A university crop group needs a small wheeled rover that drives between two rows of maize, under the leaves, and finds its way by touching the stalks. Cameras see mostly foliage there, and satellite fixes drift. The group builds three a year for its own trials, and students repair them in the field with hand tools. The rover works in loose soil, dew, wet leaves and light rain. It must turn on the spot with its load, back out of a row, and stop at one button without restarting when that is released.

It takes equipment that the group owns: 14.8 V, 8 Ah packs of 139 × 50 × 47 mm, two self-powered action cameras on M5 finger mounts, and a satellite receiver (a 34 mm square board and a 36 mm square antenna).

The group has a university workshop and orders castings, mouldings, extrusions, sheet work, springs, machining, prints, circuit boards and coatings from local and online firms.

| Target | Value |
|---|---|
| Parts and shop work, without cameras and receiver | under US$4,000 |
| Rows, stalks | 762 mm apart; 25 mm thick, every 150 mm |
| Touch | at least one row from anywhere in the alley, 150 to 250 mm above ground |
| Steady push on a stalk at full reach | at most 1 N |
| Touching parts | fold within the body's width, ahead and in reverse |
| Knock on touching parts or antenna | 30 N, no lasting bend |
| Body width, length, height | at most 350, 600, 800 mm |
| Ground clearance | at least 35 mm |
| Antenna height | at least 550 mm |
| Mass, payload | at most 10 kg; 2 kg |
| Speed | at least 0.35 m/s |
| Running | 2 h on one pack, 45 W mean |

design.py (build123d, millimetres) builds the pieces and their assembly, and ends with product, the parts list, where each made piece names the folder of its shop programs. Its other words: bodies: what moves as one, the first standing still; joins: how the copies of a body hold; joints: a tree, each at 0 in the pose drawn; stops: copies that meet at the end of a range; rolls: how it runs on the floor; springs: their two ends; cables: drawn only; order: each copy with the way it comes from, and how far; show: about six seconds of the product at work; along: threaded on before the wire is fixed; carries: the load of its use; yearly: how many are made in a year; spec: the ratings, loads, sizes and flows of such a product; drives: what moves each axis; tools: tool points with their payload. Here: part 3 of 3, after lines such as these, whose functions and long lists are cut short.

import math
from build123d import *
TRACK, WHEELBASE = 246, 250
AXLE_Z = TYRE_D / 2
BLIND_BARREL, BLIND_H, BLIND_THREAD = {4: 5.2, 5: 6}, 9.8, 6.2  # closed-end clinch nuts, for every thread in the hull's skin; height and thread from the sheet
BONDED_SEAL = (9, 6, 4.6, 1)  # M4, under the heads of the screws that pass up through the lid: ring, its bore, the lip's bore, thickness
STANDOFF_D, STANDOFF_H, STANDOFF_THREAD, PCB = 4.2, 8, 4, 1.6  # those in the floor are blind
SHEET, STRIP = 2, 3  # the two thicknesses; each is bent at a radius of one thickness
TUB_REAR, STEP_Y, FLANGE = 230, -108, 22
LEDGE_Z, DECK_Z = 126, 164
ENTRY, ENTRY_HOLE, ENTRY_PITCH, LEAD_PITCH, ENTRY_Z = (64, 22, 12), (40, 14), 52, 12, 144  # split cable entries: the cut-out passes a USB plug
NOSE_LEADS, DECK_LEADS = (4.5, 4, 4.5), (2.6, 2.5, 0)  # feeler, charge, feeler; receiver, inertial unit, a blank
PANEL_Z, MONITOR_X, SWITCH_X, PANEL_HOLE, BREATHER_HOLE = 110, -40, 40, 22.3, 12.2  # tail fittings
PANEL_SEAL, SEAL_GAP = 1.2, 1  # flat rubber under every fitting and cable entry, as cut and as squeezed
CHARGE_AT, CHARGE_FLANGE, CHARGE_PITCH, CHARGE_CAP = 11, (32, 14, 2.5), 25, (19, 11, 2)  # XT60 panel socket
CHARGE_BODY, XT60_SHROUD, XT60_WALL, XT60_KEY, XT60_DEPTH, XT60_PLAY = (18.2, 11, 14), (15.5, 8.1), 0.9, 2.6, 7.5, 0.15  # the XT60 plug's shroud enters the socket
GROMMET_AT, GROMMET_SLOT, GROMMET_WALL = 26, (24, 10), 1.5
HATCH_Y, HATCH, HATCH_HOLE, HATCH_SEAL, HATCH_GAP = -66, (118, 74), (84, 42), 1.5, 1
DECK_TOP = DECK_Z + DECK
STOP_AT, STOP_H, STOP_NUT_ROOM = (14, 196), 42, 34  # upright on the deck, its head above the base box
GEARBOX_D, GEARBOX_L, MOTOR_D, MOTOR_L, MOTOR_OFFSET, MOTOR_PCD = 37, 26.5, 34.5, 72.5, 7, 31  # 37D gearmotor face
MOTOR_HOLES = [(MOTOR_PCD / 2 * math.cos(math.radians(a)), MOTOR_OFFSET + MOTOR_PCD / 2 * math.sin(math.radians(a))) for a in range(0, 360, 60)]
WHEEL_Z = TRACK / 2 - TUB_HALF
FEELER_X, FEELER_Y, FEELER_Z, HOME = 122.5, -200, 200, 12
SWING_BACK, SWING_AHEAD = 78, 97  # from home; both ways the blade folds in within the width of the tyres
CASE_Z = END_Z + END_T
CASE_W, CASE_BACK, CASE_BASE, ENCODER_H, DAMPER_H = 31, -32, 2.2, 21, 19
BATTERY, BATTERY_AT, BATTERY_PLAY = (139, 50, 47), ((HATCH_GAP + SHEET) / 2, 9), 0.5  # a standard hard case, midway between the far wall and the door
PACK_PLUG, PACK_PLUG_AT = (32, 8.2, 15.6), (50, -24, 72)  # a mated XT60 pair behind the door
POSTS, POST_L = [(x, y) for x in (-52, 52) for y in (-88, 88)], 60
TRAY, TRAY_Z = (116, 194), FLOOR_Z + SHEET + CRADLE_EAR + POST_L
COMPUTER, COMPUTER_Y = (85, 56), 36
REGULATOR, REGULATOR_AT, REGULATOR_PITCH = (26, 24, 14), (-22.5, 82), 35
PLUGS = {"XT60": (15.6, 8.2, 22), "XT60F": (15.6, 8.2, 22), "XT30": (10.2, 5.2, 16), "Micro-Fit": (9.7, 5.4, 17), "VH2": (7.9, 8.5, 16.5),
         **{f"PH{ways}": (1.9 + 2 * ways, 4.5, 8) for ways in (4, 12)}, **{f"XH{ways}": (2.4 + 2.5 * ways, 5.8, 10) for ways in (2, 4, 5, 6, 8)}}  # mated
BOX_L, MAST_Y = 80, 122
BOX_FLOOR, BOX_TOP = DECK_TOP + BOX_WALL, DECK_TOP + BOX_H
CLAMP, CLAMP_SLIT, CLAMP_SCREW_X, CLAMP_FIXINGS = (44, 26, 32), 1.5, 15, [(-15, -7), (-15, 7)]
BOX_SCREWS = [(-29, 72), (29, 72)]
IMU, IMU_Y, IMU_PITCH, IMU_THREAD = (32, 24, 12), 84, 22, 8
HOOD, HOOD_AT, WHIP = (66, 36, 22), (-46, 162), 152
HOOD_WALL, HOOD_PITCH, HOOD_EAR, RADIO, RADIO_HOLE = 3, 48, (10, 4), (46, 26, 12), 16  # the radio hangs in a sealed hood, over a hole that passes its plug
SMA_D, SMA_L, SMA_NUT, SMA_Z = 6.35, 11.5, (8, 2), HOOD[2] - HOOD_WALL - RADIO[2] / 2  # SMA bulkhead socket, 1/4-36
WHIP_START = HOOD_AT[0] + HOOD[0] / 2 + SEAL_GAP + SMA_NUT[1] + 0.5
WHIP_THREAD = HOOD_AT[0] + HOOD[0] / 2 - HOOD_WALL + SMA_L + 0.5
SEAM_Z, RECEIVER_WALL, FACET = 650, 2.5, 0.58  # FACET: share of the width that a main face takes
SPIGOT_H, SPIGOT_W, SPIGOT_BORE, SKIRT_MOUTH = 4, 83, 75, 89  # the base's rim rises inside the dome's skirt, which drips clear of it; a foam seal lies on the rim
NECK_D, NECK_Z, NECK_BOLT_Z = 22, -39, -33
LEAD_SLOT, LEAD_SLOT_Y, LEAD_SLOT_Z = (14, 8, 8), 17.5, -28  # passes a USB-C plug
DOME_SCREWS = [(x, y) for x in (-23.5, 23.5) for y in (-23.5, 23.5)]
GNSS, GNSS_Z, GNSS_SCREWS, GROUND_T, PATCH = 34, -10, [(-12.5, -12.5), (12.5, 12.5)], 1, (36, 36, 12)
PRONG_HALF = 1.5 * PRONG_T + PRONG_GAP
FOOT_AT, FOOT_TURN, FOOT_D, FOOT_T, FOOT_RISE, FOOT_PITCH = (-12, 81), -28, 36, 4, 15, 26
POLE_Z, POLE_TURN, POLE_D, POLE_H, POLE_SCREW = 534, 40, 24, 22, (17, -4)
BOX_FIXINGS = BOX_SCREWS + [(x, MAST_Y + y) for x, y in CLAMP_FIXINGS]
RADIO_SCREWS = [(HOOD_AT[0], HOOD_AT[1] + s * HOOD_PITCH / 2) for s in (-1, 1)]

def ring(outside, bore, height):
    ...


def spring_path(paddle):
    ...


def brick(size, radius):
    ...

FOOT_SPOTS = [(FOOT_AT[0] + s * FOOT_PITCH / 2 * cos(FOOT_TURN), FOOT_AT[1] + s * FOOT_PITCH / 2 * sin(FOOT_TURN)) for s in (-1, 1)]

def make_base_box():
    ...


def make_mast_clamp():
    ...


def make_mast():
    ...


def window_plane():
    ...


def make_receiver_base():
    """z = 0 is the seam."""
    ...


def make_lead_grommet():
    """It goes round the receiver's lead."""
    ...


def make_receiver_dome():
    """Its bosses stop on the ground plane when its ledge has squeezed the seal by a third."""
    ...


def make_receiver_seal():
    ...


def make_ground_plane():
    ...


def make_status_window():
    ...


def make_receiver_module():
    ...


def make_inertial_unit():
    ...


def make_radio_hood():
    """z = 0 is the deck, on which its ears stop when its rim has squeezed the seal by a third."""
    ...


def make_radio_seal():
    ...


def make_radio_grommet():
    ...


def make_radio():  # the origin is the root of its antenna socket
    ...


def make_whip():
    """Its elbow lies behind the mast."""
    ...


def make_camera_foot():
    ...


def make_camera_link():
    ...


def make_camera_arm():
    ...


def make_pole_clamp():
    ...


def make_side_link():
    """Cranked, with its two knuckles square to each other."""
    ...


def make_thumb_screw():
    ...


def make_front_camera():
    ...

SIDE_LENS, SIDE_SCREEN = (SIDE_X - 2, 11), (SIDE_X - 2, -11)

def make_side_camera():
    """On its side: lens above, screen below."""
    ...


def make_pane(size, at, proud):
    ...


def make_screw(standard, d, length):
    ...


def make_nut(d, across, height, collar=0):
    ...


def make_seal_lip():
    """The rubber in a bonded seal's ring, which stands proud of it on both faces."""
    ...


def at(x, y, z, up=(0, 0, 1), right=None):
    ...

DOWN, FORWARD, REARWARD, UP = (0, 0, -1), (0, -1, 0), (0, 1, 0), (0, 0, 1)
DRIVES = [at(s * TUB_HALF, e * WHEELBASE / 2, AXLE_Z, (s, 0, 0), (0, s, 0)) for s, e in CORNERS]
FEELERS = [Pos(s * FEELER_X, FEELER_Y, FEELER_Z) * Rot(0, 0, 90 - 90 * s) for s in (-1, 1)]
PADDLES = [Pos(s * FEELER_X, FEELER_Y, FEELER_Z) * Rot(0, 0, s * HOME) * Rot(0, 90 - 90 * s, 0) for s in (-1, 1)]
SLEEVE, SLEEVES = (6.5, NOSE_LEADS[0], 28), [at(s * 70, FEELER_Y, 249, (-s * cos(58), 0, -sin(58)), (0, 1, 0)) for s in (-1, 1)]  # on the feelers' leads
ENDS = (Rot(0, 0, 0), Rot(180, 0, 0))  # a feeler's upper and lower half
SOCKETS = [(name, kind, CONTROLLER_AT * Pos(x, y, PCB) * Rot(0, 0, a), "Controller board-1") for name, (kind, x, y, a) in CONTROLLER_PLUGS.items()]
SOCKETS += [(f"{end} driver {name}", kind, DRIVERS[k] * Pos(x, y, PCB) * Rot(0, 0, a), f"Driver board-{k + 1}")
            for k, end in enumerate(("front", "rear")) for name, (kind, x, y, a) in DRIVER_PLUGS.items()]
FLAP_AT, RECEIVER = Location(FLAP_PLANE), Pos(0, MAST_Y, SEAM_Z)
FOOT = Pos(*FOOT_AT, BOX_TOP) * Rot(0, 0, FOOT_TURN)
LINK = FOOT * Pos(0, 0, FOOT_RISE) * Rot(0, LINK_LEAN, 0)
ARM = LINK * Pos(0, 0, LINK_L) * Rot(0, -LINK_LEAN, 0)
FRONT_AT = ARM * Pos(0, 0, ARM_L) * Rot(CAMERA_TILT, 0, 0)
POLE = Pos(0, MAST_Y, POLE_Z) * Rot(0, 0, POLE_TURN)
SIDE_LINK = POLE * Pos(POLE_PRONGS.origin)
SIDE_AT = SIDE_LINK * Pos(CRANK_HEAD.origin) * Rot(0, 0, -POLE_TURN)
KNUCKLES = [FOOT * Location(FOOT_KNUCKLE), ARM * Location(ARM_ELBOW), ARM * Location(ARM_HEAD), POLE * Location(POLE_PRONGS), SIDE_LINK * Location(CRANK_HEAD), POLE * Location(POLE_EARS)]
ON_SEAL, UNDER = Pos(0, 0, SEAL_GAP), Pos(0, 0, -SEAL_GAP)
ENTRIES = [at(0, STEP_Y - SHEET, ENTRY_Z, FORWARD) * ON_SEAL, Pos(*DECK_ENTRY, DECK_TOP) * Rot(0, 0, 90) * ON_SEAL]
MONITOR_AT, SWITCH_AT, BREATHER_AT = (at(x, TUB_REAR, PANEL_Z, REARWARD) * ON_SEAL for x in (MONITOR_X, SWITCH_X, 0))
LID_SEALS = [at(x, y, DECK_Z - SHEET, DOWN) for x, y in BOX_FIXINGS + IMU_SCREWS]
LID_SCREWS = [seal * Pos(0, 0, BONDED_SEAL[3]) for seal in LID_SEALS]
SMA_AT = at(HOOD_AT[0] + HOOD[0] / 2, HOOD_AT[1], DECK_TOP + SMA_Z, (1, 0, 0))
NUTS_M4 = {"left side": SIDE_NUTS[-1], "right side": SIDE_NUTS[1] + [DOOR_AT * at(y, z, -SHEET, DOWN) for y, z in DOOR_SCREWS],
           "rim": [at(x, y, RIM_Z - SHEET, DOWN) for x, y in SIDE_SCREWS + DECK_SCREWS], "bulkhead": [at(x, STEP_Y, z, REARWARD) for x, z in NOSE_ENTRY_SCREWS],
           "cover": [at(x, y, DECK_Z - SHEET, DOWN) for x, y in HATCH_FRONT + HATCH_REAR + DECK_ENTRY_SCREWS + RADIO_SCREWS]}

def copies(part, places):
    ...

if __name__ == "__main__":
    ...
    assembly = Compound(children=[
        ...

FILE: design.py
        at(0, TUB_REAR - SHEET, PANEL_Z, FORWARD) * make_nut(12, 18, 6),  # Breather nut-1
        Location() * make_base_box(),  # Base box-1
        Pos(0, MAST_Y, BOX_FLOOR) * make_mast_clamp(),  # Mast clamp-1
        at(CLAMP_SCREW_X, MAST_Y + CLAMP[1] / 2, BOX_FLOOR + CLAMP[2] / 2, REARWARD) * make_screw("ISO4762", 4, 25),  # Clamp screw-1
        *copies(ring(*BONDED_SEAL[:2], BONDED_SEAL[3]), LID_SEALS),  # Screw seal ring
        *copies(make_seal_lip(), LID_SEALS),  # Screw seal lip
        *copies(make_screw("ISO7380", 4, 16), LID_SCREWS[:len(BOX_FIXINGS)]),  # Box screw
        *copies(make_nut(4, 7, 3.2, 1.8), [Pos(x, y, BOX_FLOOR) for x, y in BOX_SCREWS]),  # Box nut
        Pos(0, IMU_Y, BOX_FLOOR) * make_inertial_unit(),  # Inertial unit-1
        *copies(make_screw("ISO7380", 4, 16), LID_SCREWS[len(BOX_FIXINGS):]),  # Unit screw
        Pos(*HOOD_AT, DECK_Z - SHEET) * make_radio_grommet(),  # Radio grommet-1
        Pos(*HOOD_AT, DECK_TOP) * make_radio_seal(),  # Radio seal-1
        Pos(*HOOD_AT, DECK_TOP) * make_radio_hood(),  # Radio hood-1
        Pos(SMA_AT.position) * Pos(-HOOD_WALL, 0, 0) * make_radio(),  # Radio-1
        *copies(make_screw("ISO7380", 4, 12), [Pos(x, y, DECK_TOP + HOOD_EAR[1]) for x, y in RADIO_SCREWS]),  # Radio screw
        SMA_AT * ring(SMA_NUT[0] + 2, SMA_D, PANEL_SEAL),  # Antenna seal-1
        SMA_AT * ON_SEAL * make_nut(SMA_D, *SMA_NUT),  # Antenna nut-1
        Pos(0, HOOD_AT[1], DECK_TOP + SMA_Z) * make_whip(),  # Whip-1
        Pos(0, MAST_Y, BOX_FLOOR) * make_mast(),  # Mast-1
        RECEIVER * make_receiver_base(),  # Receiver base-1
        RECEIVER * Pos(0, LEAD_SLOT_Y, LEAD_SLOT_Z) * make_lead_grommet(),  # Lead grommet-1
        RECEIVER * Pos(0, 0, SPIGOT_H) * make_receiver_seal(),  # Receiver seal-1
        RECEIVER * make_receiver_dome(),  # Receiver dome-1
        RECEIVER * make_ground_plane(),  # Ground plane-1
        RECEIVER * Location(window_plane()) * make_status_window(),  # Status window-1
        RECEIVER * Pos(0, 0, GROUND_T) * brick(PATCH, 4),  # Patch antenna-1
        RECEIVER * Pos(0, 0, GNSS_Z) * make_receiver_module(),  # Receiver module-1
        *copies(make_screw("TAPPING", 2.9, 9.5), [RECEIVER * Pos(x, y, GNSS_Z + PCB) for x, y in GNSS_SCREWS]),  # Module screw
        *copies(make_screw("TAPPING", 2.9, 13), [RECEIVER * at(x, y, -4, DOWN) for x, y in DOME_SCREWS]),  # Dome screw
        RECEIVER * at(0, NECK_D / 2 - 1, NECK_BOLT_Z, REARWARD) * make_screw("ISO4762", 3, 25),  # Neck bolt-1
        RECEIVER * at(0, 1 - NECK_D / 2, NECK_BOLT_Z, FORWARD) * make_nut(3, 5.5, 2.4, 1.6),  # Neck nut-1
        FOOT * make_camera_foot(),  # Camera foot-1
        *copies(make_screw("ISO10642", 3, 8), [Pos(x, y, BOX_TOP + FOOT_T - 0.04) for x, y in FOOT_SPOTS]),  # Foot screw
        LINK * make_camera_link(),  # Camera link-1
        ARM * make_camera_arm(),  # Camera arm-1
        FRONT_AT * make_front_camera(),  # Front camera-1
        POLE * make_pole_clamp(),  # Pole clamp-1
        SIDE_LINK * make_side_link(),  # Side link-1
        SIDE_AT * make_side_camera(),  # Side camera-1
        SIDE_AT * make_pane(15, SIDE_LENS, 4),  # Lens cover-1
        SIDE_AT * make_pane(18, SIDE_SCREEN, 0),  # Camera screen-1
        *copies(make_thumb_screw(), [k * Pos(0, 0, PRONG_HALF) for k in KNUCKLES]),  # Thumb screw
        *copies(make_nut(5, 8, 4.7), [k * at(0, 0, -PRONG_HALF, DOWN) for k in KNUCKLES]),  # Thumb nut
    ])


# ================================================================ product
WHEELS = ["front left wheel", "front right wheel", "rear left wheel", "rear right wheel"]  # left and right as seen from ahead
FEELER_NAMES = ["left feeler", "right feeler"]
RED, WHITE, BLACK, NYLON, STEEL = "#b3201f paint", "#f0f0ea paint", "#161616 paint", "#1b1b1d plastic", "stainless steel"
SHEET_ALLOY, BAR_ALLOY = "aluminium 5052-H32", "aluminium 6061-T6"


def n(name, *numbers):
    return [f"{name}-{k}" for k in numbers]


def span(name, first, last):
    return n(name, *range(first, last + 1))


def of(k, *names, each=1):
    """The copies that belong to the k-th drive or feeler."""
    return [copy for name in names for copy in span(name, k * each + 1, (k + 1) * each)]


def nuts(*groups):
    """The M4 clinch nuts that sit there."""
    homes = [where for where, places in NUTS_M4.items() for _ in places]
    return [f"Clinch nut M4-{k}" for k, where in enumerate(homes, 1) if where in groups]


def point(place, *local):
    return [round(v, 3) for v in (place * Pos(*local)).position]


def way(place, *local):
    return [round(v, 5) for v in (place * Pos(*local)).position - place.position]


def put(names, direction=None, travel=30, **more):
    step = {"put": [names] if isinstance(names, str) else names, **more}
    return {**step, "from": list(direction), "travel": travel} if direction else step


def group(name, steps, direction, travel):
    return [{"group": name, "steps": steps}, put("@" + name, direction, travel)]


def made(name, material, finish, **more):
    return {name: {"folder": name.lower().replace(" ", "_"), "material": material, "finish": finish, **more}}


def bought(name, what, finish=None, grams=None, **more):
    return {name: {"bought": what, **({"finish": finish} if finish else {}), **({"grams": grams} if grams else {}), **more}}


def thread(d, pitch, start, end, male=False):
    return {"male": male, "d": d, "pitch": pitch, "from": list(start), "to": list(end)}


MOTOR = "DC gear motor 37D 12 V 150:1 67 rpm 8 W with 3.3 V Hall encoder"  # 4.8 N m at its stall current of 5.5 A: 0.9 N m an ampere above 0.2 A; the gearbox bears 0.98 N m for good and 2.45 briefly
ENCODER = "potted magnetic encoder IP67 3.3 V 2000 counts with index, magnet in a holder for a 6 mm flatted shaft, self-adhesive base"  # the index is set 3 degrees behind home, so that every stalk renews the zero
DAMPER = "rotary viscous damper 0.03 N m at 20 rpm, for a 6 mm flatted shaft"  # 0.65 of critical: the paddle is home 0.3 s after a full swing, before the next stalk
SCREW_SEAL = "bonded seal M4, 4.6 x 9 x 1, stainless ring with NBR lip"
SIDE_UNIT, PIVOT_BEARING = "mini action camera with built-in battery and memory card", "sealed ball bearing 686-2RS 6 x 13 x 5"
PIECES = {
    **made("Tub", SHEET_ALLOY, RED), **made("Tub frame", SHEET_ALLOY, RED), **made("Nose panel", SHEET_ALLOY, BLACK), **made("Cover", SHEET_ALLOY, WHITE), **made("Hatch", SHEET_ALLOY, WHITE),
    **made("Deck plate", SHEET_ALLOY, "#2c2c32 paint"), **made("Strap bar", SHEET_ALLOY, "aluminium"), **made("Battery door", SHEET_ALLOY, RED), **made("Battery pad", "foam", "black foam"), **made("Tip clamp", "PA12", NYLON),
    **made("Gasket", "foam", "black foam"), **made("Hatch seal", "foam", "black foam"), **made("Door seal", "foam", "black foam"),  # closed-cell, self-adhesive
    **made("Receiver seal", "foam", "black foam"), **made("Radio seal", "foam", "black foam"), **made("Radio hood", "PA12", "#8d8a92 paint"),
    **made("Bumper foam", "foam", "#45453a foam"), **made("Bumper core", BAR_ALLOY, "aluminium"), **made("Bumper bracket", SHEET_ALLOY, "aluminium"),
    **made("Motor plate", BAR_ALLOY, "aluminium"), **made("Bearing housing", BAR_ALLOY, "aluminium"), **made("Coupling", "stainless steel 303", STEEL),
    **made("Axle", "stainless steel 303", STEEL), **made("Hub", "stainless steel 303", STEEL), **made("Inner spacer", BAR_ALLOY, "aluminium"),
    **made("Outer spacer", BAR_ALLOY, "aluminium"), **made("Rim", "PA12", NYLON),
    **made("Feeler mount", "stainless steel 304", STEEL), **made("End plate", BAR_ALLOY, "aluminium"), **made("Pivot pin", "stainless steel 303", STEEL),
    **made("Thrust collar", "stainless steel 303", STEEL), **made("Knuckle", BAR_ALLOY, "aluminium"), **made("Paddle", "aluminium 7075-T6", "#9a8c62 aluminium"),
    **made("Wear band", "stainless steel 304", "#b3a67e stainless steel"), **made("Feeler tip", "stainless spring steel 301", "#c8961e paint", flexible=True),
    **made("Return spring", "stainless spring steel 301", STEEL, flexible=True), **made("Counter spring", "stainless spring steel 301", STEEL, flexible=True),
    **made("Cradle", "PA12", NYLON), **made("Tray", SHEET_ALLOY, "aluminium"), **made("Controller board", "FR4", "green"), **made("Driver board", "FR4", "green"),
    **made("Base box", BAR_ALLOY, "aluminium"), **made("Mast clamp", BAR_ALLOY, "aluminium"), **made("Mast", BAR_ALLOY, BLACK),
    **made("Receiver base", "PA12", "#d8321e paint"), **made("Receiver dome", "PA12", BLACK), **made("Ground plane", SHEET_ALLOY, "aluminium"),
    **made("Status window", "acrylic", "#3a0c0c plastic"), **made("Camera foot", "PA12", NYLON), **made("Camera link", "PA12", NYLON),
    **made("Camera arm", "PA12", NYLON), **made("Pole clamp", "PA12", NYLON), **made("Side link", "PA12", NYLON),
    **bought("Gearmotor", MOTOR, "steel", 203, threads=[thread(3, 0.5, (x, y, 0), (x, y, -5)) for x, y in MOTOR_HOLES]), **bought("Gearmotor shaft", MOTOR, "steel", 7),
    **bought("Tyre", "foam-filled tyre 150 x 52 for a 96 rim", "#6a5443 rubber", 250, material="rubber"),
    **bought("Axle bearing outer ring", "BEARING 608"), **bought("Axle bearing inner ring", "BEARING 608"),
    **bought("Pivot bearing outer ring", PIVOT_BEARING, STEEL, 2), **bought("Pivot bearing inner ring", PIVOT_BEARING, STEEL, 1),
    **bought("Circlip", "circlip DIN 472 22 x 1", STEEL, 1, material="stainless spring steel 301", flexible=True),
    **bought("Lip seal", "shaft seal 12 x 22 x 5 NBR", "black rubber", 2, material="rubber NBR"),
    **bought("Wheel washer", "large washer ISO 7093 M4 stainless", STEEL, 1),
    **bought("Encoder", ENCODER, NYLON, 27), **bought("Encoder magnet", ENCODER, NYLON, 3), **bought("Encoder plug", "5-way latching plug, potted in silicone", NYLON, 2),
    **bought("Damper", DAMPER, NYLON, 26), **bought("Damper rotor", DAMPER, "white plastic", 5),
    **bought("Battery", "hard-case lithium-polymer pack 4S 14.8 V 8 Ah, its thermistor read by its own protection board", "#27406e plastic", 750),
    **bought("Battery plug", "XT60 in-line socket with keyed plug", "yellow plastic", 7), **bought("Lead sleeve", "heat-shrink sleeve 28 long", "black rubber", 0.5, material="rubber"),
    **bought("Post", "hexagon spacer M4 x 60, aluminium", "aluminium", 6, threads=[thread(4, 0.7, (0, 0, 0), (0, 0, 12)), thread(4, 0.7, (0, 0, POST_L), (0, 0, POST_L - 12))]),
    **bought("Computer", "single-board computer 5 V 6 W with heat sink", "#1f6b3a plastic", 55),
    **bought("Regulator", "potted step-down regulator 14.8 V to 5 V 3 A", NYLON, 20),
    **{name: piece for kind in PLUGS for name, piece in bought(f"Plug {kind}", f"{kind} board socket with keyed plug", "yellow plastic" if "XT" in kind else "white plastic", 5 if "XT" in kind else 1).items()},
    **bought("Heat pad", "ultra-soft thermal gap pad 18 x 18 x 7, 3 W/m K", "#7d8aa0 rubber", 7, material="silicone"),
    **{name: piece for d, pitch in ((4, 0.7), (5, 0.8)) for name, piece in bought(f"Clinch nut M{d}", f"blind self-clinching nut M{d} stainless, closed end", STEEL, 1.5,
                                                                          threads=[thread(d, pitch, (0, 0, -0.9), (0, 0, BLIND_THREAD))]).items()},
    **bought("Floor standoff", "blind self-clinching standoff M3 x 8 stainless", STEEL, 0.6, threads=[thread(3, 0.5, (0, 0, STANDOFF_H), (0, 0, STANDOFF_H - STANDOFF_THREAD))]),
    **bought("Screw seal ring", SCREW_SEAL, STEEL, 0.3), **bought("Screw seal lip", SCREW_SEAL, "black rubber", 0.02, material="rubber NBR"),
    **bought("Charge cap", "push-in sealing cap for an XT60 panel socket", "#c9c12a rubber", 1, material="silicone"),
    **bought("Charge socket", "XT60E-F female panel socket", "#a8a024 plastic", 6), **bought("Grommet", "oval grommet for a 24 x 10 slot", "black rubber", 1, material="rubber"),
    **bought("Stop button", "latching emergency stop button 22 mm, 40 mm head, IP65", "red plastic", 25, threads=[thread(22, 1, (0, 0, 0), (0, 0, -14), True)]),
    **bought("Stop contact", "normally closed contact block 24 V 3 A with ring nut", "#d9b81c plastic", 20, threads=[thread(22, 1, (0, 0, 0), (0, 0, -13))]),
    **bought("Monitor socket", "HDMI panel socket 22 mm IP67", NYLON, 12, threads=[thread(22, 1, (0, 0, 0), (0, 0, -18), True)]),
    **bought("Monitor cap", "push-on sealing cap 25 mm", "black rubber", 3, material="rubber EPDM"),
    **{name: piece for nut in ("Monitor nut", "Switch nut") for name, piece in bought(nut, "panel nut M22 x 1", NYLON, 2, threads=[thread(22, 1, (0, 0, 0), (0, 0, 4))]).items()},
    **bought("Main switch", "sealed rocker switch 22 mm, 24 V DC 20 A, IP67", NYLON, 12, threads=[thread(22, 1, (0, 0, 0), (0, 0, -18), True)]),

    **bought("Breather", "membrane vent M12 x 1.5 IP67", NYLON, 2, threads=[thread(12, 1.5, (0, 0, 0), (0, 0, -10), True)]),
    **bought("Inertial unit", "inertial sensor 3.3 V in a sealed case", "#55565a plastic", 14, threads=[thread(4, 0.7, (s * IMU_PITCH / 2, 0, 0), (s * IMU_PITCH / 2, 0, IMU_THREAD)) for s in (-1, 1)]),
    **bought("Radio", "telemetry radio 915 MHz 500 mW, 5 V", NYLON, 20, threads=[thread(SMA_D, 0.706, (0, 0, 0), (SMA_L, 0, 0), True)]),
    **bought("Radio grommet", "open grommet for a 16 hole in 2 mm sheet", "black rubber", 1, material="rubber EPDM"),
    **bought("Antenna nut", "SMA bulkhead nut 1/4-36", STEEL, 0.4, threads=[thread(SMA_D, 0.706, (0, 0, 0), (0, 0, SMA_NUT[1]))]),
    **bought("Whip", "whip antenna 915 MHz, SMA elbow", NYLON, 15, threads=[thread(SMA_D, 0.706, (WHIP_START, 0, 0), (WHIP_THREAD, 0, 0))]),
    **bought("Receiver module", "multi-band RTK satellite receiver module 5 V", "#a3221c plastic", 9), **bought("Patch antenna", "multi-band patch antenna 36 x 36", "#c9b99a plastic", 45),
    **bought("Front camera", "action camera with built-in battery and memory card", NYLON, 95), **bought("Side camera", SIDE_UNIT, NYLON, 58),
    **bought("Lens cover", SIDE_UNIT, "#39446a plastic", 1), **bought("Camera screen", SIDE_UNIT, "#c4c2bf plastic", 1),
    **bought("Thumb screw", "camera thumb screw M5 x 20", NYLON, 6, threads=[thread(5, 0.8, (0, 0, -8), (0, 0, -20), True)]),
    **bought("Gasket limiter", "spacer washer 8 x 4.3 x 2 stainless", STEEL, 0.6), **bought("Hatch limiter", "spacer washer 8 x 4.3 x 1 stainless", STEEL, 0.3),
    **bought("Strap spacer", "spacer 8 x 4.3 x 4 stainless", STEEL, 1.1), **bought("Load strap", "webbing strap 25 x 1 with cam buckle", NYLON, 30),
    **bought("Cross pin", "spring pin ISO 8752 2 x 10 stainless", STEEL, 0.2),
    **bought("Nose entry", "split cable entry frame IP65 with three slit grommets 4 to 4.5 mm", NYLON, 16),
    **bought("Deck entry", "split cable entry frame IP65 with two slit grommets 2.5 mm and a blank", NYLON, 16),
    **{name: piece for seal, what in (("Panel seal", "flat sealing washer 28 x 22 x 1.2"), ("Breather seal", "flat sealing washer 16 x 12 x 1.2"), ("Entry seal", "flat gasket of the entry frame"),
                                      ("Antenna seal", "flat sealing washer 10 x 6.35 x 1.2"))
       for name, piece in bought(seal, what, "black rubber", 0.5, material="rubber EPDM").items()},
    **bought("Lead grommet", "slit grommet for a 14 x 8 slot", "black rubber", 1, material="rubber EPDM"), **bought("Hatch screw", "ISO7380 M4x8", "blackened steel"),
    **{name: {"bought": what, "finish": STEEL} for name, what in {
        "Clinch nut M3": "CLINCH M3", "Lip nut": "CLINCH M4", "Driver screw": "ISO7045 M3x5", "Stud": "STUD M4x12", "Standoff M3": "STANDOFF M3x8",
        "Computer standoff": "STANDOFF M2.5x8", "Panel screw": "ISO7380 M4x8", "Cover screw": "ISO7380 M4x10", "Strap screw": "ISO7380 M4x16", "Deck screw": "ISO7380 M4x12", "Entry screw": "ISO7380 M4x20",
        "Breather nut": "ISO4035 M12x1.5", "Foot dowel": "ISO2338 3x6", "Plate dowel": "ISO2338 3x6", "Tip stud": "STUD M3x8", "Tip nut": "ISO4032 M3",
        "Socket screw": "ISO7045 M2.5x8", "Socket nut": "ISO4032 M2.5", "Bracket screw": "ISO7380 M4x8", "Core screw": "ISO7380 M5x12",
        "Motor screw": "ISO10642 M3x8", "Set screw": "ISO4026 M4x5", "Housing screw": "ISO4762 M4x16", "Wheel screw": "ISO7380 M4x12",
        "Mount screw": "ISO7380 M5x10", "Plate screw": "ISO7045 M3x8", "Stop pin": "ISO2338 4x12", "Paddle screw": "ISO7045 M3x6",
        "Case screw": "ISO4762 M3x16", "Tray screw": "ISO7380 M4x10", "Board screw": "ISO7045 M3x6", "Computer screw": "ISO7045 M2.5x6",
        "Clamp screw": "ISO4762 M4x25", "Box screw": "ISO7380 M4x16", "Box nut": "ISO10511 M4", "Unit screw": "ISO7380 M4x16", "Radio screw": "ISO7380 M4x12",
        "Module screw": "TAPPING 2.9x9.5", "Dome screw": "TAPPING 2.9x13", "Neck bolt": "ISO4762 M3x25", "Neck nut": "ISO10511 M3",
        "Foot screw": "ISO10642 M3x8", "Thumb nut": "ISO4032 M5"}.items()}}
PLUG_COPIES = {name: f"Plug {kind}-{sum(k == kind for _, k, _, _ in SOCKETS[:i + 1])}" for i, (name, kind, _, _) in enumerate(SOCKETS)}

BODIES = {"frame": ["Tub-1"]}
JOINS = [["Tub-1", "Tub frame-1", "weld"], ["Nose panel-1", "Tub frame-1", "weld"], ["Nose panel-1", "Tub-1", "weld"]]  # TIG, unbroken, dressed flush under the feelers' feet
JOINS += [[copy, "Tub-1", "press"] for copy in span("Stud", 1, 4) + span("Floor standoff", 1, 8)] + [[copy, "Tub frame-1", "press"] for copy in nuts("left side", "right side", "rim") + span("Lip nut", 1, 2)]
JOINS += [[copy, "Nose panel-1", "press"] for copy in nuts("bulkhead") + span("Clinch nut M5", 1, 4) + span("Foot dowel", 1, 4)] + [[copy, "Cover-1", "press"] for copy in nuts("cover")]
JOINS += [[copy, "Tray-1", "press"] for copy in span("Standoff M3", 1, 4) + span("Computer standoff", 1, 4) + span("Clinch nut M3", 1, 2)]
JOINS += [[PLUG_COPIES[name], board, "solder"] for name, _, _, board in SOCKETS]
JOINS += [["Bumper foam-1", "Bumper core-1", "glue"], ["Gasket-1", "Tub frame-1", "glue"], ["Monitor cap-1", "Monitor socket-1", "press"], ["Grommet-1", "Cover-1", "snap"],
          ["Patch antenna-1", "Ground plane-1", "glue"], ["Status window-1", "Receiver base-1", "glue"], ["Mast-1", "Mast clamp-1", "clamp"], ["Pole clamp-1", "Mast-1", "clamp"],
          ["Lens cover-1", "Side camera-1", "glue"], ["Camera screen-1", "Side camera-1", "glue"], ["Lead grommet-1", "Receiver base-1", "press"],
          ["Battery pad-1", "Tub frame-1", "glue"], ["Battery pad-2", "Battery door-1", "glue"], ["Battery plug-1", "Cradle-1", "glue"]]
JOINS += [["Deck plate-1", "Cover-1", "glue"], ["Hatch seal-1", "Cover-1", "glue"], ["Door seal-1", "Tub frame-1", "glue"]]  # the deck plate is bedded in sealant
JOINS += [["Receiver seal-1", "Receiver base-1", "glue"], ["Radio seal-1", "Deck plate-1", "glue"], ["Radio-1", "Radio hood-1", "glue"], ["Charge cap-1", "Charge socket-1", "press"],
          ["Radio grommet-1", "Cover-1", "snap"]]
# The load strap is buckled round both bars and lies in their notches
JOINS += [[pad, "Tub-1", "glue"] for pad in span("Heat pad", 1, 4)]  # by their tacky face
# Only the lip's two clinch nuts are open: they lie ahead of the bulkhead, outside the sealed room.
# Clinch nuts and standoffs hold by an undercut that the sheet flows into under the press; it is not drawn
# Motor plates, housing flanges and charge socket are bedded in non-setting sealant, which is not listed
JOINTS, STOPS, SPRINGS = [], [], []
for k, (name, drive) in enumerate(zip(WHEELS, DRIVES)):
    BODIES[name] = of(k, "Gearmotor shaft", "Coupling", "Axle", "Inner spacer", "Hub", "Rim", "Tyre", "Wheel washer", "Wheel screw") + of(k, "Set screw", "Axle bearing inner ring", each=2)
    JOINS += [of(k, "Tyre", "Rim") + ["glue"], of(k, "Lip seal", "Bearing housing") + ["press"], of(k, "Wheel screw", "Axle") + ["glue"]]
    JOINS += [[screw, holder, "glue"] for screw, holder in zip(of(k, "Set screw", each=2), of(k, "Coupling", "Hub"))]
    JOINTS.append({"name": name, "type": "hinge", "on": "frame", "moves": name, "at": point(drive, 0, 0, WHEEL_Z), "axis": [1, 0, 0]})
for k, (name, feeler) in enumerate(zip(FEELER_NAMES, FEELERS)):
    BODIES[name] = (of(k, "Pivot pin", "Paddle", "Wear band", "Feeler tip", "Tip clamp", "Encoder magnet", "Damper rotor") + of(k, "Paddle screw", each=4)
                    + of(k, "Knuckle", "Cross pin", "Thrust collar", "Pivot bearing inner ring", "Tip stud", "Tip nut", each=2))
    JOINS += [of(k, "Wear band", "Paddle") + ["glue"]] + [[stud, *of(k, "Paddle"), "press"] for stud in of(k, "Tip stud", each=2)]
    JOINS += [of(k, "Encoder plug", "Encoder") + ["press"]]  # it latches
    JOINS += [of(k, "Encoder") + of(2 * k, "End plate") + ["glue"]]  # its adhesive base seals round the pin, which the sealed bearing closes from below
    JOINS += [of(k, "Encoder magnet", "Pivot pin") + ["glue"]]  # the damper's rotor floats on the other flat
    JOINS += [[dowel, *of(j, "End plate"), "press"] for j in (2 * k, 2 * k + 1) for dowel in of(j, "Stop pin", each=2)]
    JOINS += [of(j, *pair) + ["press"] for j in (2 * k, 2 * k + 1) for pair in (("Cross pin", "Knuckle"), ("Plate dowel", "End plate"))]
    JOINS += [[inner, *of(k, "Pivot pin"), "press"] for inner in of(k, "Pivot bearing inner ring", each=2)]
    JOINS += [of(2 * k, "Pivot bearing outer ring", "End plate") + ["glue"]]  # retaining compound
    JOINTS.append({"name": name, "type": "hinge", "on": "frame", "moves": name, "at": point(feeler, 0, 0, 0), "axis": [0, 0, 2 * k - 1], "range": [-SWING_AHEAD, SWING_BACK]})  # + is rearward
    STOPS += [{"joint": name, "at": SWING_BACK, "between": of(2 * k, "Knuckle") + of(4 * k, "Stop pin")}, {"joint": name, "at": -SWING_AHEAD, "between": of(k, "Paddle") + of(4 * k + 1, "Stop pin")}]
    for spring, sweep_back, end in (("Return spring", HOME, 1 - k), ("Counter spring", -HOME, k)):
        wire, place = spring_path(sweep_back), feeler * ENDS[end]
        SPRINGS.append({"copy": f"{spring}-{k + 1}", "from": ["frame", point(place, *(wire @ 0))], "to": [name, point(place, *(wire @ 1))]})
HAND_SET = [  # joint, the body it is on, its copies, the piece that clamps it, range
    ("camera link", "frame", ["Camera link-1"], "Camera foot-1", (-115, 53)),
    ("camera arm", "camera link", ["Camera arm-1"] + n("Thumb screw", 2, 3) + n("Thumb nut", 2, 3), "Camera link-1", (-53, 103)),
    ("front camera", "camera arm", ["Front camera-1"], "Camera arm-1", (-35, 83)),
    ("side link", "frame", ["Side link-1", "Thumb screw-5", "Thumb nut-5"], "Pole clamp-1", (-89, 33)),
    ("side camera", "side link", ["Side camera-1", "Lens cover-1", "Camera screen-1"], "Side link-1", (-52, 129))]
for (name, parent, members, holder, limits), knuckle in zip(HAND_SET, KNUCKLES):
    BODIES[name] = members
    JOINTS.append({"name": name, "type": "hinge", "on": parent, "moves": name, "at": point(knuckle, 0, 0, 0), "axis": way(knuckle, 0, 0, 1), "range": list(limits), "holds_by": [holder, members[0]]})


def drive_steps(k):
    out = way(DRIVES[k], 0, 0, 1)
    back = [-v for v in out]
    first, second = of(k, "Set screw", each=2)
    inner, outer = (of(j, "Axle bearing outer ring", "Axle bearing inner ring") for j in (2 * k, 2 * k + 1))
    motor = [put(of(k, "Gearmotor", "Gearmotor shaft")), put(of(k, "Motor plate"), out), put(of(k, "Motor screw", each=4), out), put(of(k, "Coupling"), out), put(first, UP)]
    housing = [put(of(k, "Bearing housing")), put(inner, out, 35), put(of(k, "Outer spacer", "Inner spacer"), out), put(outer, out), put(of(k, "Circlip"), out),
               put(of(k, "Lip seal"), out), put(of(k, "Axle"), back, 70), put(of(k, "Hub"), out), put(second, UP)]
    return group(f"motor {k + 1}", motor, out, 90) + group(f"housing {k + 1}", housing, out, 40) + [put(of(k, "Housing screw", each=4), out, 60)]


def wheel_steps(k):
    out = way(DRIVES[k], 0, 0, 1)
    return group(WHEELS[k], [put(of(k, "Rim")), put(of(k, "Tyre"), out, 60)], out, 60) + [put(of(k, "Wheel washer"), out), put(of(k, "Wheel screw"), out)]


def feeler_steps(k):
    inward, front, halves = way(FEELERS[k], -1, 0, 0), way(PADDLES[k], 0, -1, 0), ((2 * k, UP), (2 * k + 1, DOWN))
    steps = [put(of(k, "Pivot pin")), put(of(k, "Return spring"), UP if k else DOWN, 70), put(of(k, "Counter spring"), DOWN if k else UP, 70)]
    for j, side in halves:
        steps += [put(of(j, "Knuckle"), side, 60), put(of(j, "Cross pin"), front), put(of(j, "Thrust collar"), side)]
    rear = [-v for v in front]
    blade = [put(of(k, "Paddle")), put(of(k, "Tip stud", each=2), front), put(of(k, "Feeler tip"), rear), put(of(k, "Tip clamp"), rear), put(of(k, "Tip nut", each=2), rear), put(of(k, "Wear band"), front)]
    steps += group(f"paddle {k + 1}", blade, way(PADDLES[k], 1, 0, 0), 40)
    steps.append(put(of(k, "Paddle screw", each=4), front))
    for j, side in halves:
        inside = [-v for v in side]
        steps.append(put(of(j, "Pivot bearing outer ring", "Pivot bearing inner ring"), side))
        steps += group(f"end plate {j + 1}", [put(of(j, "End plate")), put(of(j, "Plate dowel"), inward), put(of(j, "Stop pin", each=2), inside)], side, 40)
    steps += [put(of(k, "Feeler mount"), inward, 40), put(of(k, "Plate screw", each=4), inward), put(of(k, "Encoder magnet"), UP), put(of(k, "Encoder"), UP), put(of(2 * k, "Case screw", each=2), UP),
              put(of(k, "Damper", "Damper rotor"), DOWN), put(of(2 * k + 1, "Case screw", each=2), DOWN), put(of(k, "Encoder plug"), inward)]
    return group(FEELER_NAMES[k], steps, UP, 60) + [put(of(k, "Mount screw", each=2), UP, 140), put(of(k, "Lead sleeve"), UP)]


def board_steps(board, travel):
    return group(board, [put(board), put([PLUG_COPIES[name] for name, _, _, on in SOCKETS if on == board], UP)], UP, travel)


def thumb_steps(k):
    return [put(of(k, "Thumb nut"), way(KNUCKLES[k], 0, 0, -1), 10), put(of(k, "Thumb screw"), way(KNUCKLES[k], 0, 0, 1), 25)]


LEFT, RIGHT, OFF_FLAP, BEHIND_FLAP = (-1, 0, 0), (1, 0, 0), way(FLAP_AT, 0, 0, 1), way(FLAP_AT, 0, 0, -1)
RECEIVER_STEPS = [put("Receiver base-1"), put("Lead grommet-1", DOWN), put("Status window-1", way(Location(window_plane()), 0, 0, 1)), put("Receiver module-1", UP), put(span("Module screw", 1, 2), UP),
                  put("Ground plane-1", UP), put("Patch antenna-1", UP), put("Receiver seal-1", UP), put("Receiver dome-1", UP, 50), put(span("Dome screw", 1, 4), DOWN, 50)]
SIDE_STEPS = [put("Pole clamp-1"), put("Side link-1", way(POLE, -1, 0, 0)), *thumb_steps(3), put(["Side camera-1", "Lens cover-1", "Camera screen-1"], LEFT), *thumb_steps(4)]
FRONT_STEPS = [put("Camera link-1", UP), *thumb_steps(0), put("Camera arm-1", UP), *thumb_steps(1), put("Front camera-1", UP), *thumb_steps(2)]
RADIO_STEPS = [put("Radio hood-1"), put("Radio-1", path=[[-SMA_L - 0.5, 0, 0], [0, 0, -30]]), put("Antenna seal-1", RIGHT), put("Antenna nut-1", RIGHT), put("Whip-1", RIGHT)]
LID_STEPS = [
    put("Cover-1"), put(nuts("cover"), DOWN), put("Grommet-1", OFF_FLAP), put("Charge socket-1", OFF_FLAP), put(span("Socket screw", 1, 2), BEHIND_FLAP), put(span("Socket nut", 1, 2), OFF_FLAP),
    put("Charge cap-1", OFF_FLAP), put("Radio grommet-1", UP),
    put("Deck plate-1", UP), put("Base box-1", UP), put("Mast clamp-1", REARWARD, 110), *[put(of(k, "Screw seal ring", "Screw seal lip"), DOWN) for k in range(len(LID_SEALS))],
    put(span("Box screw", 1, 4), DOWN), put("Entry seal-2", UP, 50), put("Deck entry-1", UP, 50), put(n("Entry screw", 3, 4), UP, 50),
    put(span("Box nut", 1, 2), path=[[0, 0, 10], [0, -40, 0]]), put("Inertial unit-1", FORWARD, 60), put(span("Unit screw", 1, 2), DOWN),
    put("Camera foot-1", UP), put(span("Foot screw", 1, 2), UP), *FRONT_STEPS, put("Mast-1", UP, 220), put("Clamp screw-1", REARWARD, 60),
    put("Radio seal-1", UP), *group("radio", RADIO_STEPS, UP, 60), put(span("Radio screw", 1, 2), UP), put("Panel seal-3", UP), put("Stop button-1", UP, 60), put("Stop contact-1", DOWN),
    *group("side camera", SIDE_STEPS, UP, 130), *thumb_steps(5), *group("receiver", RECEIVER_STEPS, UP, 40), put("Neck bolt-1", REARWARD, 50), put("Neck nut-1", FORWARD, 50)]
ORDER = [
    put("Tub frame-1"), put(nuts("left side"), path=[[40, 0, 0], [0, 0, -90]]), put(nuts("right side"), path=[[-40, 0, 0], [0, 0, -90]]), put(nuts("rim") + span("Lip nut", 1, 2), DOWN, 130),
    {"group": "nose", "steps": [put("Nose panel-1"), put(span("Clinch nut M5", 1, 4), DOWN), put(nuts("bulkhead"), REARWARD)]}, put("@nose", path=[[0, 0, -4], [0, -130, 0]]),
    *group("floor", [put("Tub-1"), put(span("Stud", 1, 4) + span("Floor standoff", 1, 8), DOWN)], DOWN, 130),
    put(span("Foot dowel", 1, 4), UP, 50), put("Entry seal-1", FORWARD, 130), put("Nose entry-1", FORWARD, 130), put(n("Entry screw", 1, 2), FORWARD, 130),
    put(span("Heat pad", 1, 4), UP, 130), *board_steps("Driver board-1", 130), *board_steps("Driver board-2", 130), put(span("Driver screw", 1, 8), UP, 130),
    *[step for k in range(4) for step in drive_steps(k)],
    put("Battery pad-1", path=[[30, 0, 0], [0, 0, 120]]), put("Cradle-1", UP, 140), put("Battery plug-1", RIGHT, 60), put(span("Post", 1, 4), UP, 130),
    put(n("Panel seal", 1, 2) + ["Breather seal-1"], REARWARD), put("Monitor socket-1", REARWARD, 45), put("Monitor nut-1", path=[[0, -24, 0], [0, 0, 80]]), put("Monitor cap-1", REARWARD),
    put("Main switch-1", REARWARD, 45), put("Switch nut-1", path=[[0, -28, 0], [0, 0, 80]]), put("Breather-1", REARWARD), put("Breather nut-1", path=[[0, -24, 0], [0, 0, 80]]),
    *group("tray", [put("Tray-1"), put(span("Standoff M3", 1, 4) + span("Computer standoff", 1, 4) + span("Clinch nut M3", 1, 2), DOWN), *board_steps("Controller board-1", 30),
                    put("Computer-1", UP), put("Regulator-1", UP), put(span("Board screw", 1, 6) + span("Computer screw", 1, 4), UP)], UP, 70),
    put(span("Tray screw", 1, 4), UP, 70),
    *group("bumper", [put("Bumper core-1"), put("Bumper foam-1", RIGHT, 170), put("Bumper bracket-1", LEFT), put("Bumper bracket-2", RIGHT), put("Core screw-1", LEFT), put("Core screw-2", RIGHT)], FORWARD, 60),
    put(span("Bracket screw", 1, 2), LEFT, 80), put(span("Bracket screw", 3, 4), RIGHT, 80),
    *[step for k in range(4) for step in wheel_steps(k)], *feeler_steps(0), *feeler_steps(1),
    put("Gasket-1", UP, 120), put(span("Gasket limiter", 1, 12), UP), *group("lid", LID_STEPS, UP, 150), put(span("Cover screw", 1, 2) + span("Deck screw", 1, 6), UP),
    put("Hatch seal-1", UP), put(span("Hatch limiter", 1, 4), UP), put("Hatch-1", UP), put(span("Panel screw", 1, 2) + span("Hatch screw", 1, 2), UP),
    put(span("Strap spacer", 1, 4), UP), *group("strap", [put("Load strap-1"), put("Strap bar-1", path=[[3, 0, 0], [0, -110, 0]]), put("Strap bar-2", path=[[-3, 0, 0], [0, -110, 0]])], UP, 40), put(span("Strap screw", 1, 4), UP),
    put("Door seal-1", RIGHT, 80), put(span("Hatch limiter", 5, 8), RIGHT, 80), put("Battery-1", RIGHT, 230),
    *group("door", [put("Battery door-1"), put("Battery pad-2", LEFT)], RIGHT, 90), put(span("Panel screw", 3, 6), RIGHT, 80)]


def lead(d, colour, start, leaving, *via, end, arriving, on="frame"):
    """A cable from that body through these points on the frame."""
    spots = [Vector(*p) for p in (start, *via, end)]
    ways = [Vector(*leaving), *((b - a) / (b - a).length ** 2 + (c - b) / (c - b).length ** 2 for a, b, c in zip(spots, spots[1:], spots[2:])), Vector(*arriving)]
    return [{"d": d, "finish": f"{colour} rubber", "through": [[body, [round(v, 2) for v in p], [round(v, 3) for v in w.normalized()]]
                                                              for body, p, w in zip([on] + ["frame"] * len(spots), spots, ways)]}]


def pair(d, apart, start, leaving, *via, end, arriving):
    """A red and a black core side by side."""
    def moved(p, s):
        return [v + s * a / 2 for v, a in zip(p, apart)]
    return [core for s, colour in ((1, "red"), (-1, "black")) for core in lead(d, colour, moved(start, s), leaving, *(moved(p, s) for p in via), end=moved(end, s), arriving=arriving)]


PLUG = {name: point(place, 0, 0, PLUGS[kind][2]) for name, kind, place, _ in SOCKETS}
REGULATOR_TOP, COMPUTER_TOP, USB_X = TRAY_Z + SHEET + REGULATOR[2], TRAY_Z + STANDOFF_H + PCB, COMPUTER[0] / 2 + 2
PACK_END, (PACK_X, PACK_Y, PACK_Z) = BATTERY_AT[0] + BATTERY[0] / 2, PACK_PLUG_AT


def through(entry, k):
    """Inward through the k-th insert of a cable entry."""
    return [point(entry, (k - 1) * LEAD_PITCH, 0, z) for z in (ENTRY[2] + 4, ENTRY[2], -2, -6)]


# Rails, all from the 14.8 V 8 Ah pack through the 15 A fuse on the controller board and the main switch:
#   motors   14.8 V, 11.6 A at most: through the 16 A relay; XT30 leads to the two driver boards. Each gearmotor has its own DRV8874 bridge, which chops the
#            winding's current at 2.9 A (2.4 N m) and is pulsed down to 12 V, and one 6-core lead for power and Hall encoder. A bridge loses 0.6 W at the rated
#            torque and 2.8 W at the peak, and sheds it through its pad into the floor at about 20 K/W. The two wheels of a side share their direction.
#            The controller ramps its commands, reads the bridges' fault line, and switches off a wheel whose encoder stands still for a second.
#   stop     14.8 V 0.12 A at most, behind a 0.5 A fuse, through the stop button. It precharges the drivers' capacitors through 220 ohms, and feeds a latch that
#            holds the relay's coil and, as a second cut, keeps the bridges awake. The button drops both, and they stay off until the operator arms them again.
#            The controller reads the loop and the motor rail: it arms only once the rail is charged, and not at all if the rail has stayed up (a welded contact).
#   computer 5 V 1.4 A of the potted regulator's 3, behind a 2 A fuse, to the computer's header; its USB feeds only the receiver (0.2 A), through the lead on the mast.
#   sensors  5 V 2 A: the regulator on the controller board, behind a 1 A fuse, for the microcontroller and the radio's 4-core lead.
#   feelers  3.3 V 0.06 A each, from a short-proof regulator of its own on the 5 V rail: the feeler encoders (grey 5-core leads, with the index).
#   logic    3.3 V 0.1 A from the microcontroller module: inertial unit, Hall encoders (12-core leads to the drivers).
# The cameras only record, on their own batteries, and have no leads. There are no brakes and no fan.
# The nose socket charges the pack from a 16.8 V 3 A supply, through a 4 A resettable fuse and a blocking diode on the controller board and the pack's protection board;
# its contacts are dead without the supply. Or the pack is changed through its door.
# The receiver's lead is tied to the mast; the ties are not drawn
CABLES = [
    *pair(3, (0, 0, 3.2), (PACK_END, -3, 88), RIGHT, (PACK_END + 9, -13, 82), end=(PACK_X + PACK_PLUG[0] / 2, PACK_Y, PACK_Z), arriving=LEFT),
    *pair(3, (0, 2.2, 2.2), (PACK_X - PACK_PLUG[0] / 2, PACK_Y, PACK_Z), LEFT, (20, -35, 78), (34, -48, 88), (56, -52, 92), (69, -60, 108), (68, -70, 136), (51, -76, 153), end=PLUG["battery"], arriving=DOWN),
    *pair(3, (3.2, 0, 0), PLUG["switch"], UP, (42, -26, 153), (66, 10, 147), (68, 70, 142), (68, 130, 138), (54, 172, 118), end=point(SWITCH_AT, 0, 0, -25), arriving=REARWARD),
    *pair(2.4, (2.6, 0, 0), PLUG["front power"], UP, (12, -36, 147), (22, -82, 143), (23, -102, 120), (19, -98, 99), (6, -66, 88), end=PLUG["front driver power"], arriving=DOWN),
    *pair(2.4, (2.6, 0, 0), PLUG["rear power"], UP, (17, -2, 147), (12, 70, 141), (2, 120, 114), (0, 162, 92), end=PLUG["rear driver power"], arriving=DOWN),
    *lead(4, "grey", PLUG["front signals"], UP, (-37, -84, 141), (-35, -102, 120), (-26, -100, 98), (-7, -84, 82), end=PLUG["front driver signals"], arriving=DOWN),
    *lead(4, "grey", PLUG["rear signals"], UP, (-44, -14, 143), (-50, 50, 138), (-30, 104, 124), (-4, 130, 104), (0, 150, 82), end=PLUG["rear driver signals"], arriving=DOWN),
    *[cable for s, motor in ((1, "A"), (-1, "B")) for cable in (
        *lead(4, "black", (s * 17, (MOTOR_D + 1 - WHEELBASE) / 2, AXLE_Z + MOTOR_OFFSET), REARWARD, (s * 21, -84, 77), end=PLUG[f"front driver motor {motor}"], arriving=DOWN),
        *lead(4, "black", (s * 17, WHEELBASE / 2, AXLE_Z + MOTOR_OFFSET + (MOTOR_D + 1) / 2), UP, (s * 20, 140, 115), (s * 23, 154, 98), end=PLUG[f"rear driver motor {motor}"], arriving=DOWN))],
    *pair(1.6, (1.8, 0, 0), PLUG["stop"], UP, (28, -4, 142), (30, 70, 140), (30, 120, 118), (26, 170, 108), (24, 196, 92), (16, 206, 110), end=(*STOP_AT, DECK_Z - 34), arriving=UP),
    *pair(1.8, (2, 0, 0), PLUG["computer supply"], UP, (34, -4, 145), (0, 50, 147), (-15, 74, 138), end=(-16, 78, REGULATOR_TOP), arriving=DOWN),
    *pair(1.8, (2, 0, 0), (-29, 82, REGULATOR_TOP), UP, (-30, 71, 135), end=(-31, COMPUTER_Y + 24.5, COMPUTER_TOP + 8.5), arriving=DOWN),
    *lead(3.5, "grey", PLUG["computer"], UP, (-21, 8, 139), (-20, 44, 138), end=(-20, COMPUTER_Y + 24.5, COMPUTER_TOP + 8.5), arriving=DOWN),
    *lead(3.5, "black", (-31 + 14.5, COMPUTER_Y - 25, COMPUTER_TOP + 3.2), UP, (-26, 26, 133), (-42, 80, 130), (-41, 150, 120), end=point(MONITOR_AT, 0, 0, -18), arriving=REARWARD),
    *lead(NOSE_LEADS[1], "black", point(FLAP_AT, CHARGE_AT, 0, SHEET - CHARGE_BODY[2]), BEHIND_FLAP, (0, -138, ENTRY_Z), *through(ENTRIES[0], 1), (-1, -93, 140.5), end=PLUG["charge"], arriving=DOWN),
    *[cable for s, name, sleeve in zip((-1, 1), FEELER_NAMES, SLEEVES) for cable in lead(
        NOSE_LEADS[0], "#a8a49a", (s * (FEELER_X + CASE_BACK - 7), FEELER_Y, FEELER_Z + CASE_Z + 10), (-s, 0, 0), *(point(sleeve, 0, 0, z) for z in (-3, 0, SLEEVE[2], SLEEVE[2] + 12)), (s * 28, -196, 176),
        point(FLAP_AT, GROMMET_AT, s * 6, 12), point(FLAP_AT, GROMMET_AT, s * 6, -2), (s * 11, -156, 137), (s * 12, -138, 143), *through(ENTRIES[0], 1 + s), (s * 14 - 2, -94, 141), (s * 18 - 6, -87, 131), end=PLUG[name], arriving=DOWN)],
    *lead(DECK_LEADS[0], "black", (0, MAST_Y + GNSS / 2, SEAM_Z + GNSS_Z), DOWN, (0, MAST_Y + LEAD_SLOT_Y, SEAM_Z - 19), (0, MAST_Y + LEAD_SLOT_Y, SEAM_Z - 31), (-8, MAST_Y + 16, 590), (-9, MAST_Y + 13, POLE_Z),
          (-4, MAST_Y + 10, 490), (0, MAST_Y + 10, 370), (0, MAST_Y + 10, 270), (5, MAST_Y + 10, 232), (22, 120, 212), (44, 102, 208), *through(ENTRIES[1], 0),
          (53, 110, 128), (58, 132, 114), (73, 116, 116), (74, 70, 126), (62, COMPUTER_Y + 2, 126), end=(USB_X, COMPUTER_Y - 1, 126), arriving=LEFT),
    *lead(DECK_LEADS[1], "black", (12, IMU_Y + IMU[1] / 2, BOX_FLOOR + 6), REARWARD, (28, 110, 178), (30, 138, 184), (40, 150, 190), (50, 138, 201), (52, 118, 201), *through(ENTRIES[1], 1),
          (48, 126, 130), (34, 150, 128), (18, 130, 134), (8, 70, 151), (5, 8, 145), end=PLUG["inertial unit"], arriving=DOWN),
    *lead(2.5, "black", (*HOOD_AT, DECK_TOP + SMA_Z - RADIO[2] / 2), DOWN, (*HOOD_AT, DECK_Z - 6), (-38, 168, 143), (-20, 160, 138), (-4, 120, 146), (20, 70, 153), (22, 8, 148), end=PLUG["radio"], arriving=DOWN),
    *lead(1.2, "grey", (0, MAST_Y, SEAM_Z + GROUND_T), DOWN, end=(0, MAST_Y, SEAM_Z + GNSS_Z + PCB + 2.4), arriving=DOWN)]

product = {
    "name": "Tactile under-canopy corn rover",
    "yearly": 3,
    "pieces": PIECES,
    "bodies": BODIES,
    "joins": JOINS,
    "joints": JOINTS,
    "stops": STOPS,
    "springs": SPRINGS,
    "drives": [{"joint": name, "by": of(k, "Gearmotor", "Gearmotor shaft"), "rated": 0.98, "peak": 2.4, "speed": 320} for k, name in enumerate(WHEELS)],  # at 1.3 and 2.9 A; the speed at the rated torque
    "tools": [{"on": "Hatch-1", "at": [0, HATCH_Y, DECK_Z + HATCH_GAP + SHEET], "payload_kg": 2}],
    "rolls": {"along": list(FORWARD), "wheels": [[name, *of(k, "Tyre")] for k, name in enumerate(WHEELS)]},
    "cables": CABLES,
    "order": ORDER,
    "carries": [{"on": ["Hatch-1"], "newtons": 20}],
    "spec": {"grams": 8600, "volts": 14.8, "watts": 45, "run_hours": 2},
    "show": [
        {"move": {"front camera": 15, "side camera": 8}, "seconds": 0.5},
        {"move": {"roll": 120}, "seconds": 0.4, "steady": True},
        {"move": {"roll": 340, "left feeler": 74}, "seconds": 0.8, "steady": True},
        {"move": {"roll": 420, "left feeler": 0, "right feeler": 25}, "seconds": 0.3, "steady": True},
        {"move": {"roll": 580, "right feeler": 74}, "seconds": 0.6, "steady": True},
        {"move": {"roll": 660, "left feeler": 20, "right feeler": 0}, "seconds": 0.3, "steady": True},
        {"move": {"roll": 860, "left feeler": 70, "right feeler": 60}, "seconds": 0.8, "steady": True},
        {"move": {"roll": 960, "left feeler": 0, "right feeler": 0}, "seconds": 0.4},
        {"move": {"roll": 660, "left feeler": -90}, "seconds": 1.3},
        {"move": {"roll": 600, "left feeler": 0, "front camera": 0, "side camera": 0}, "seconds": 0.5}],
}
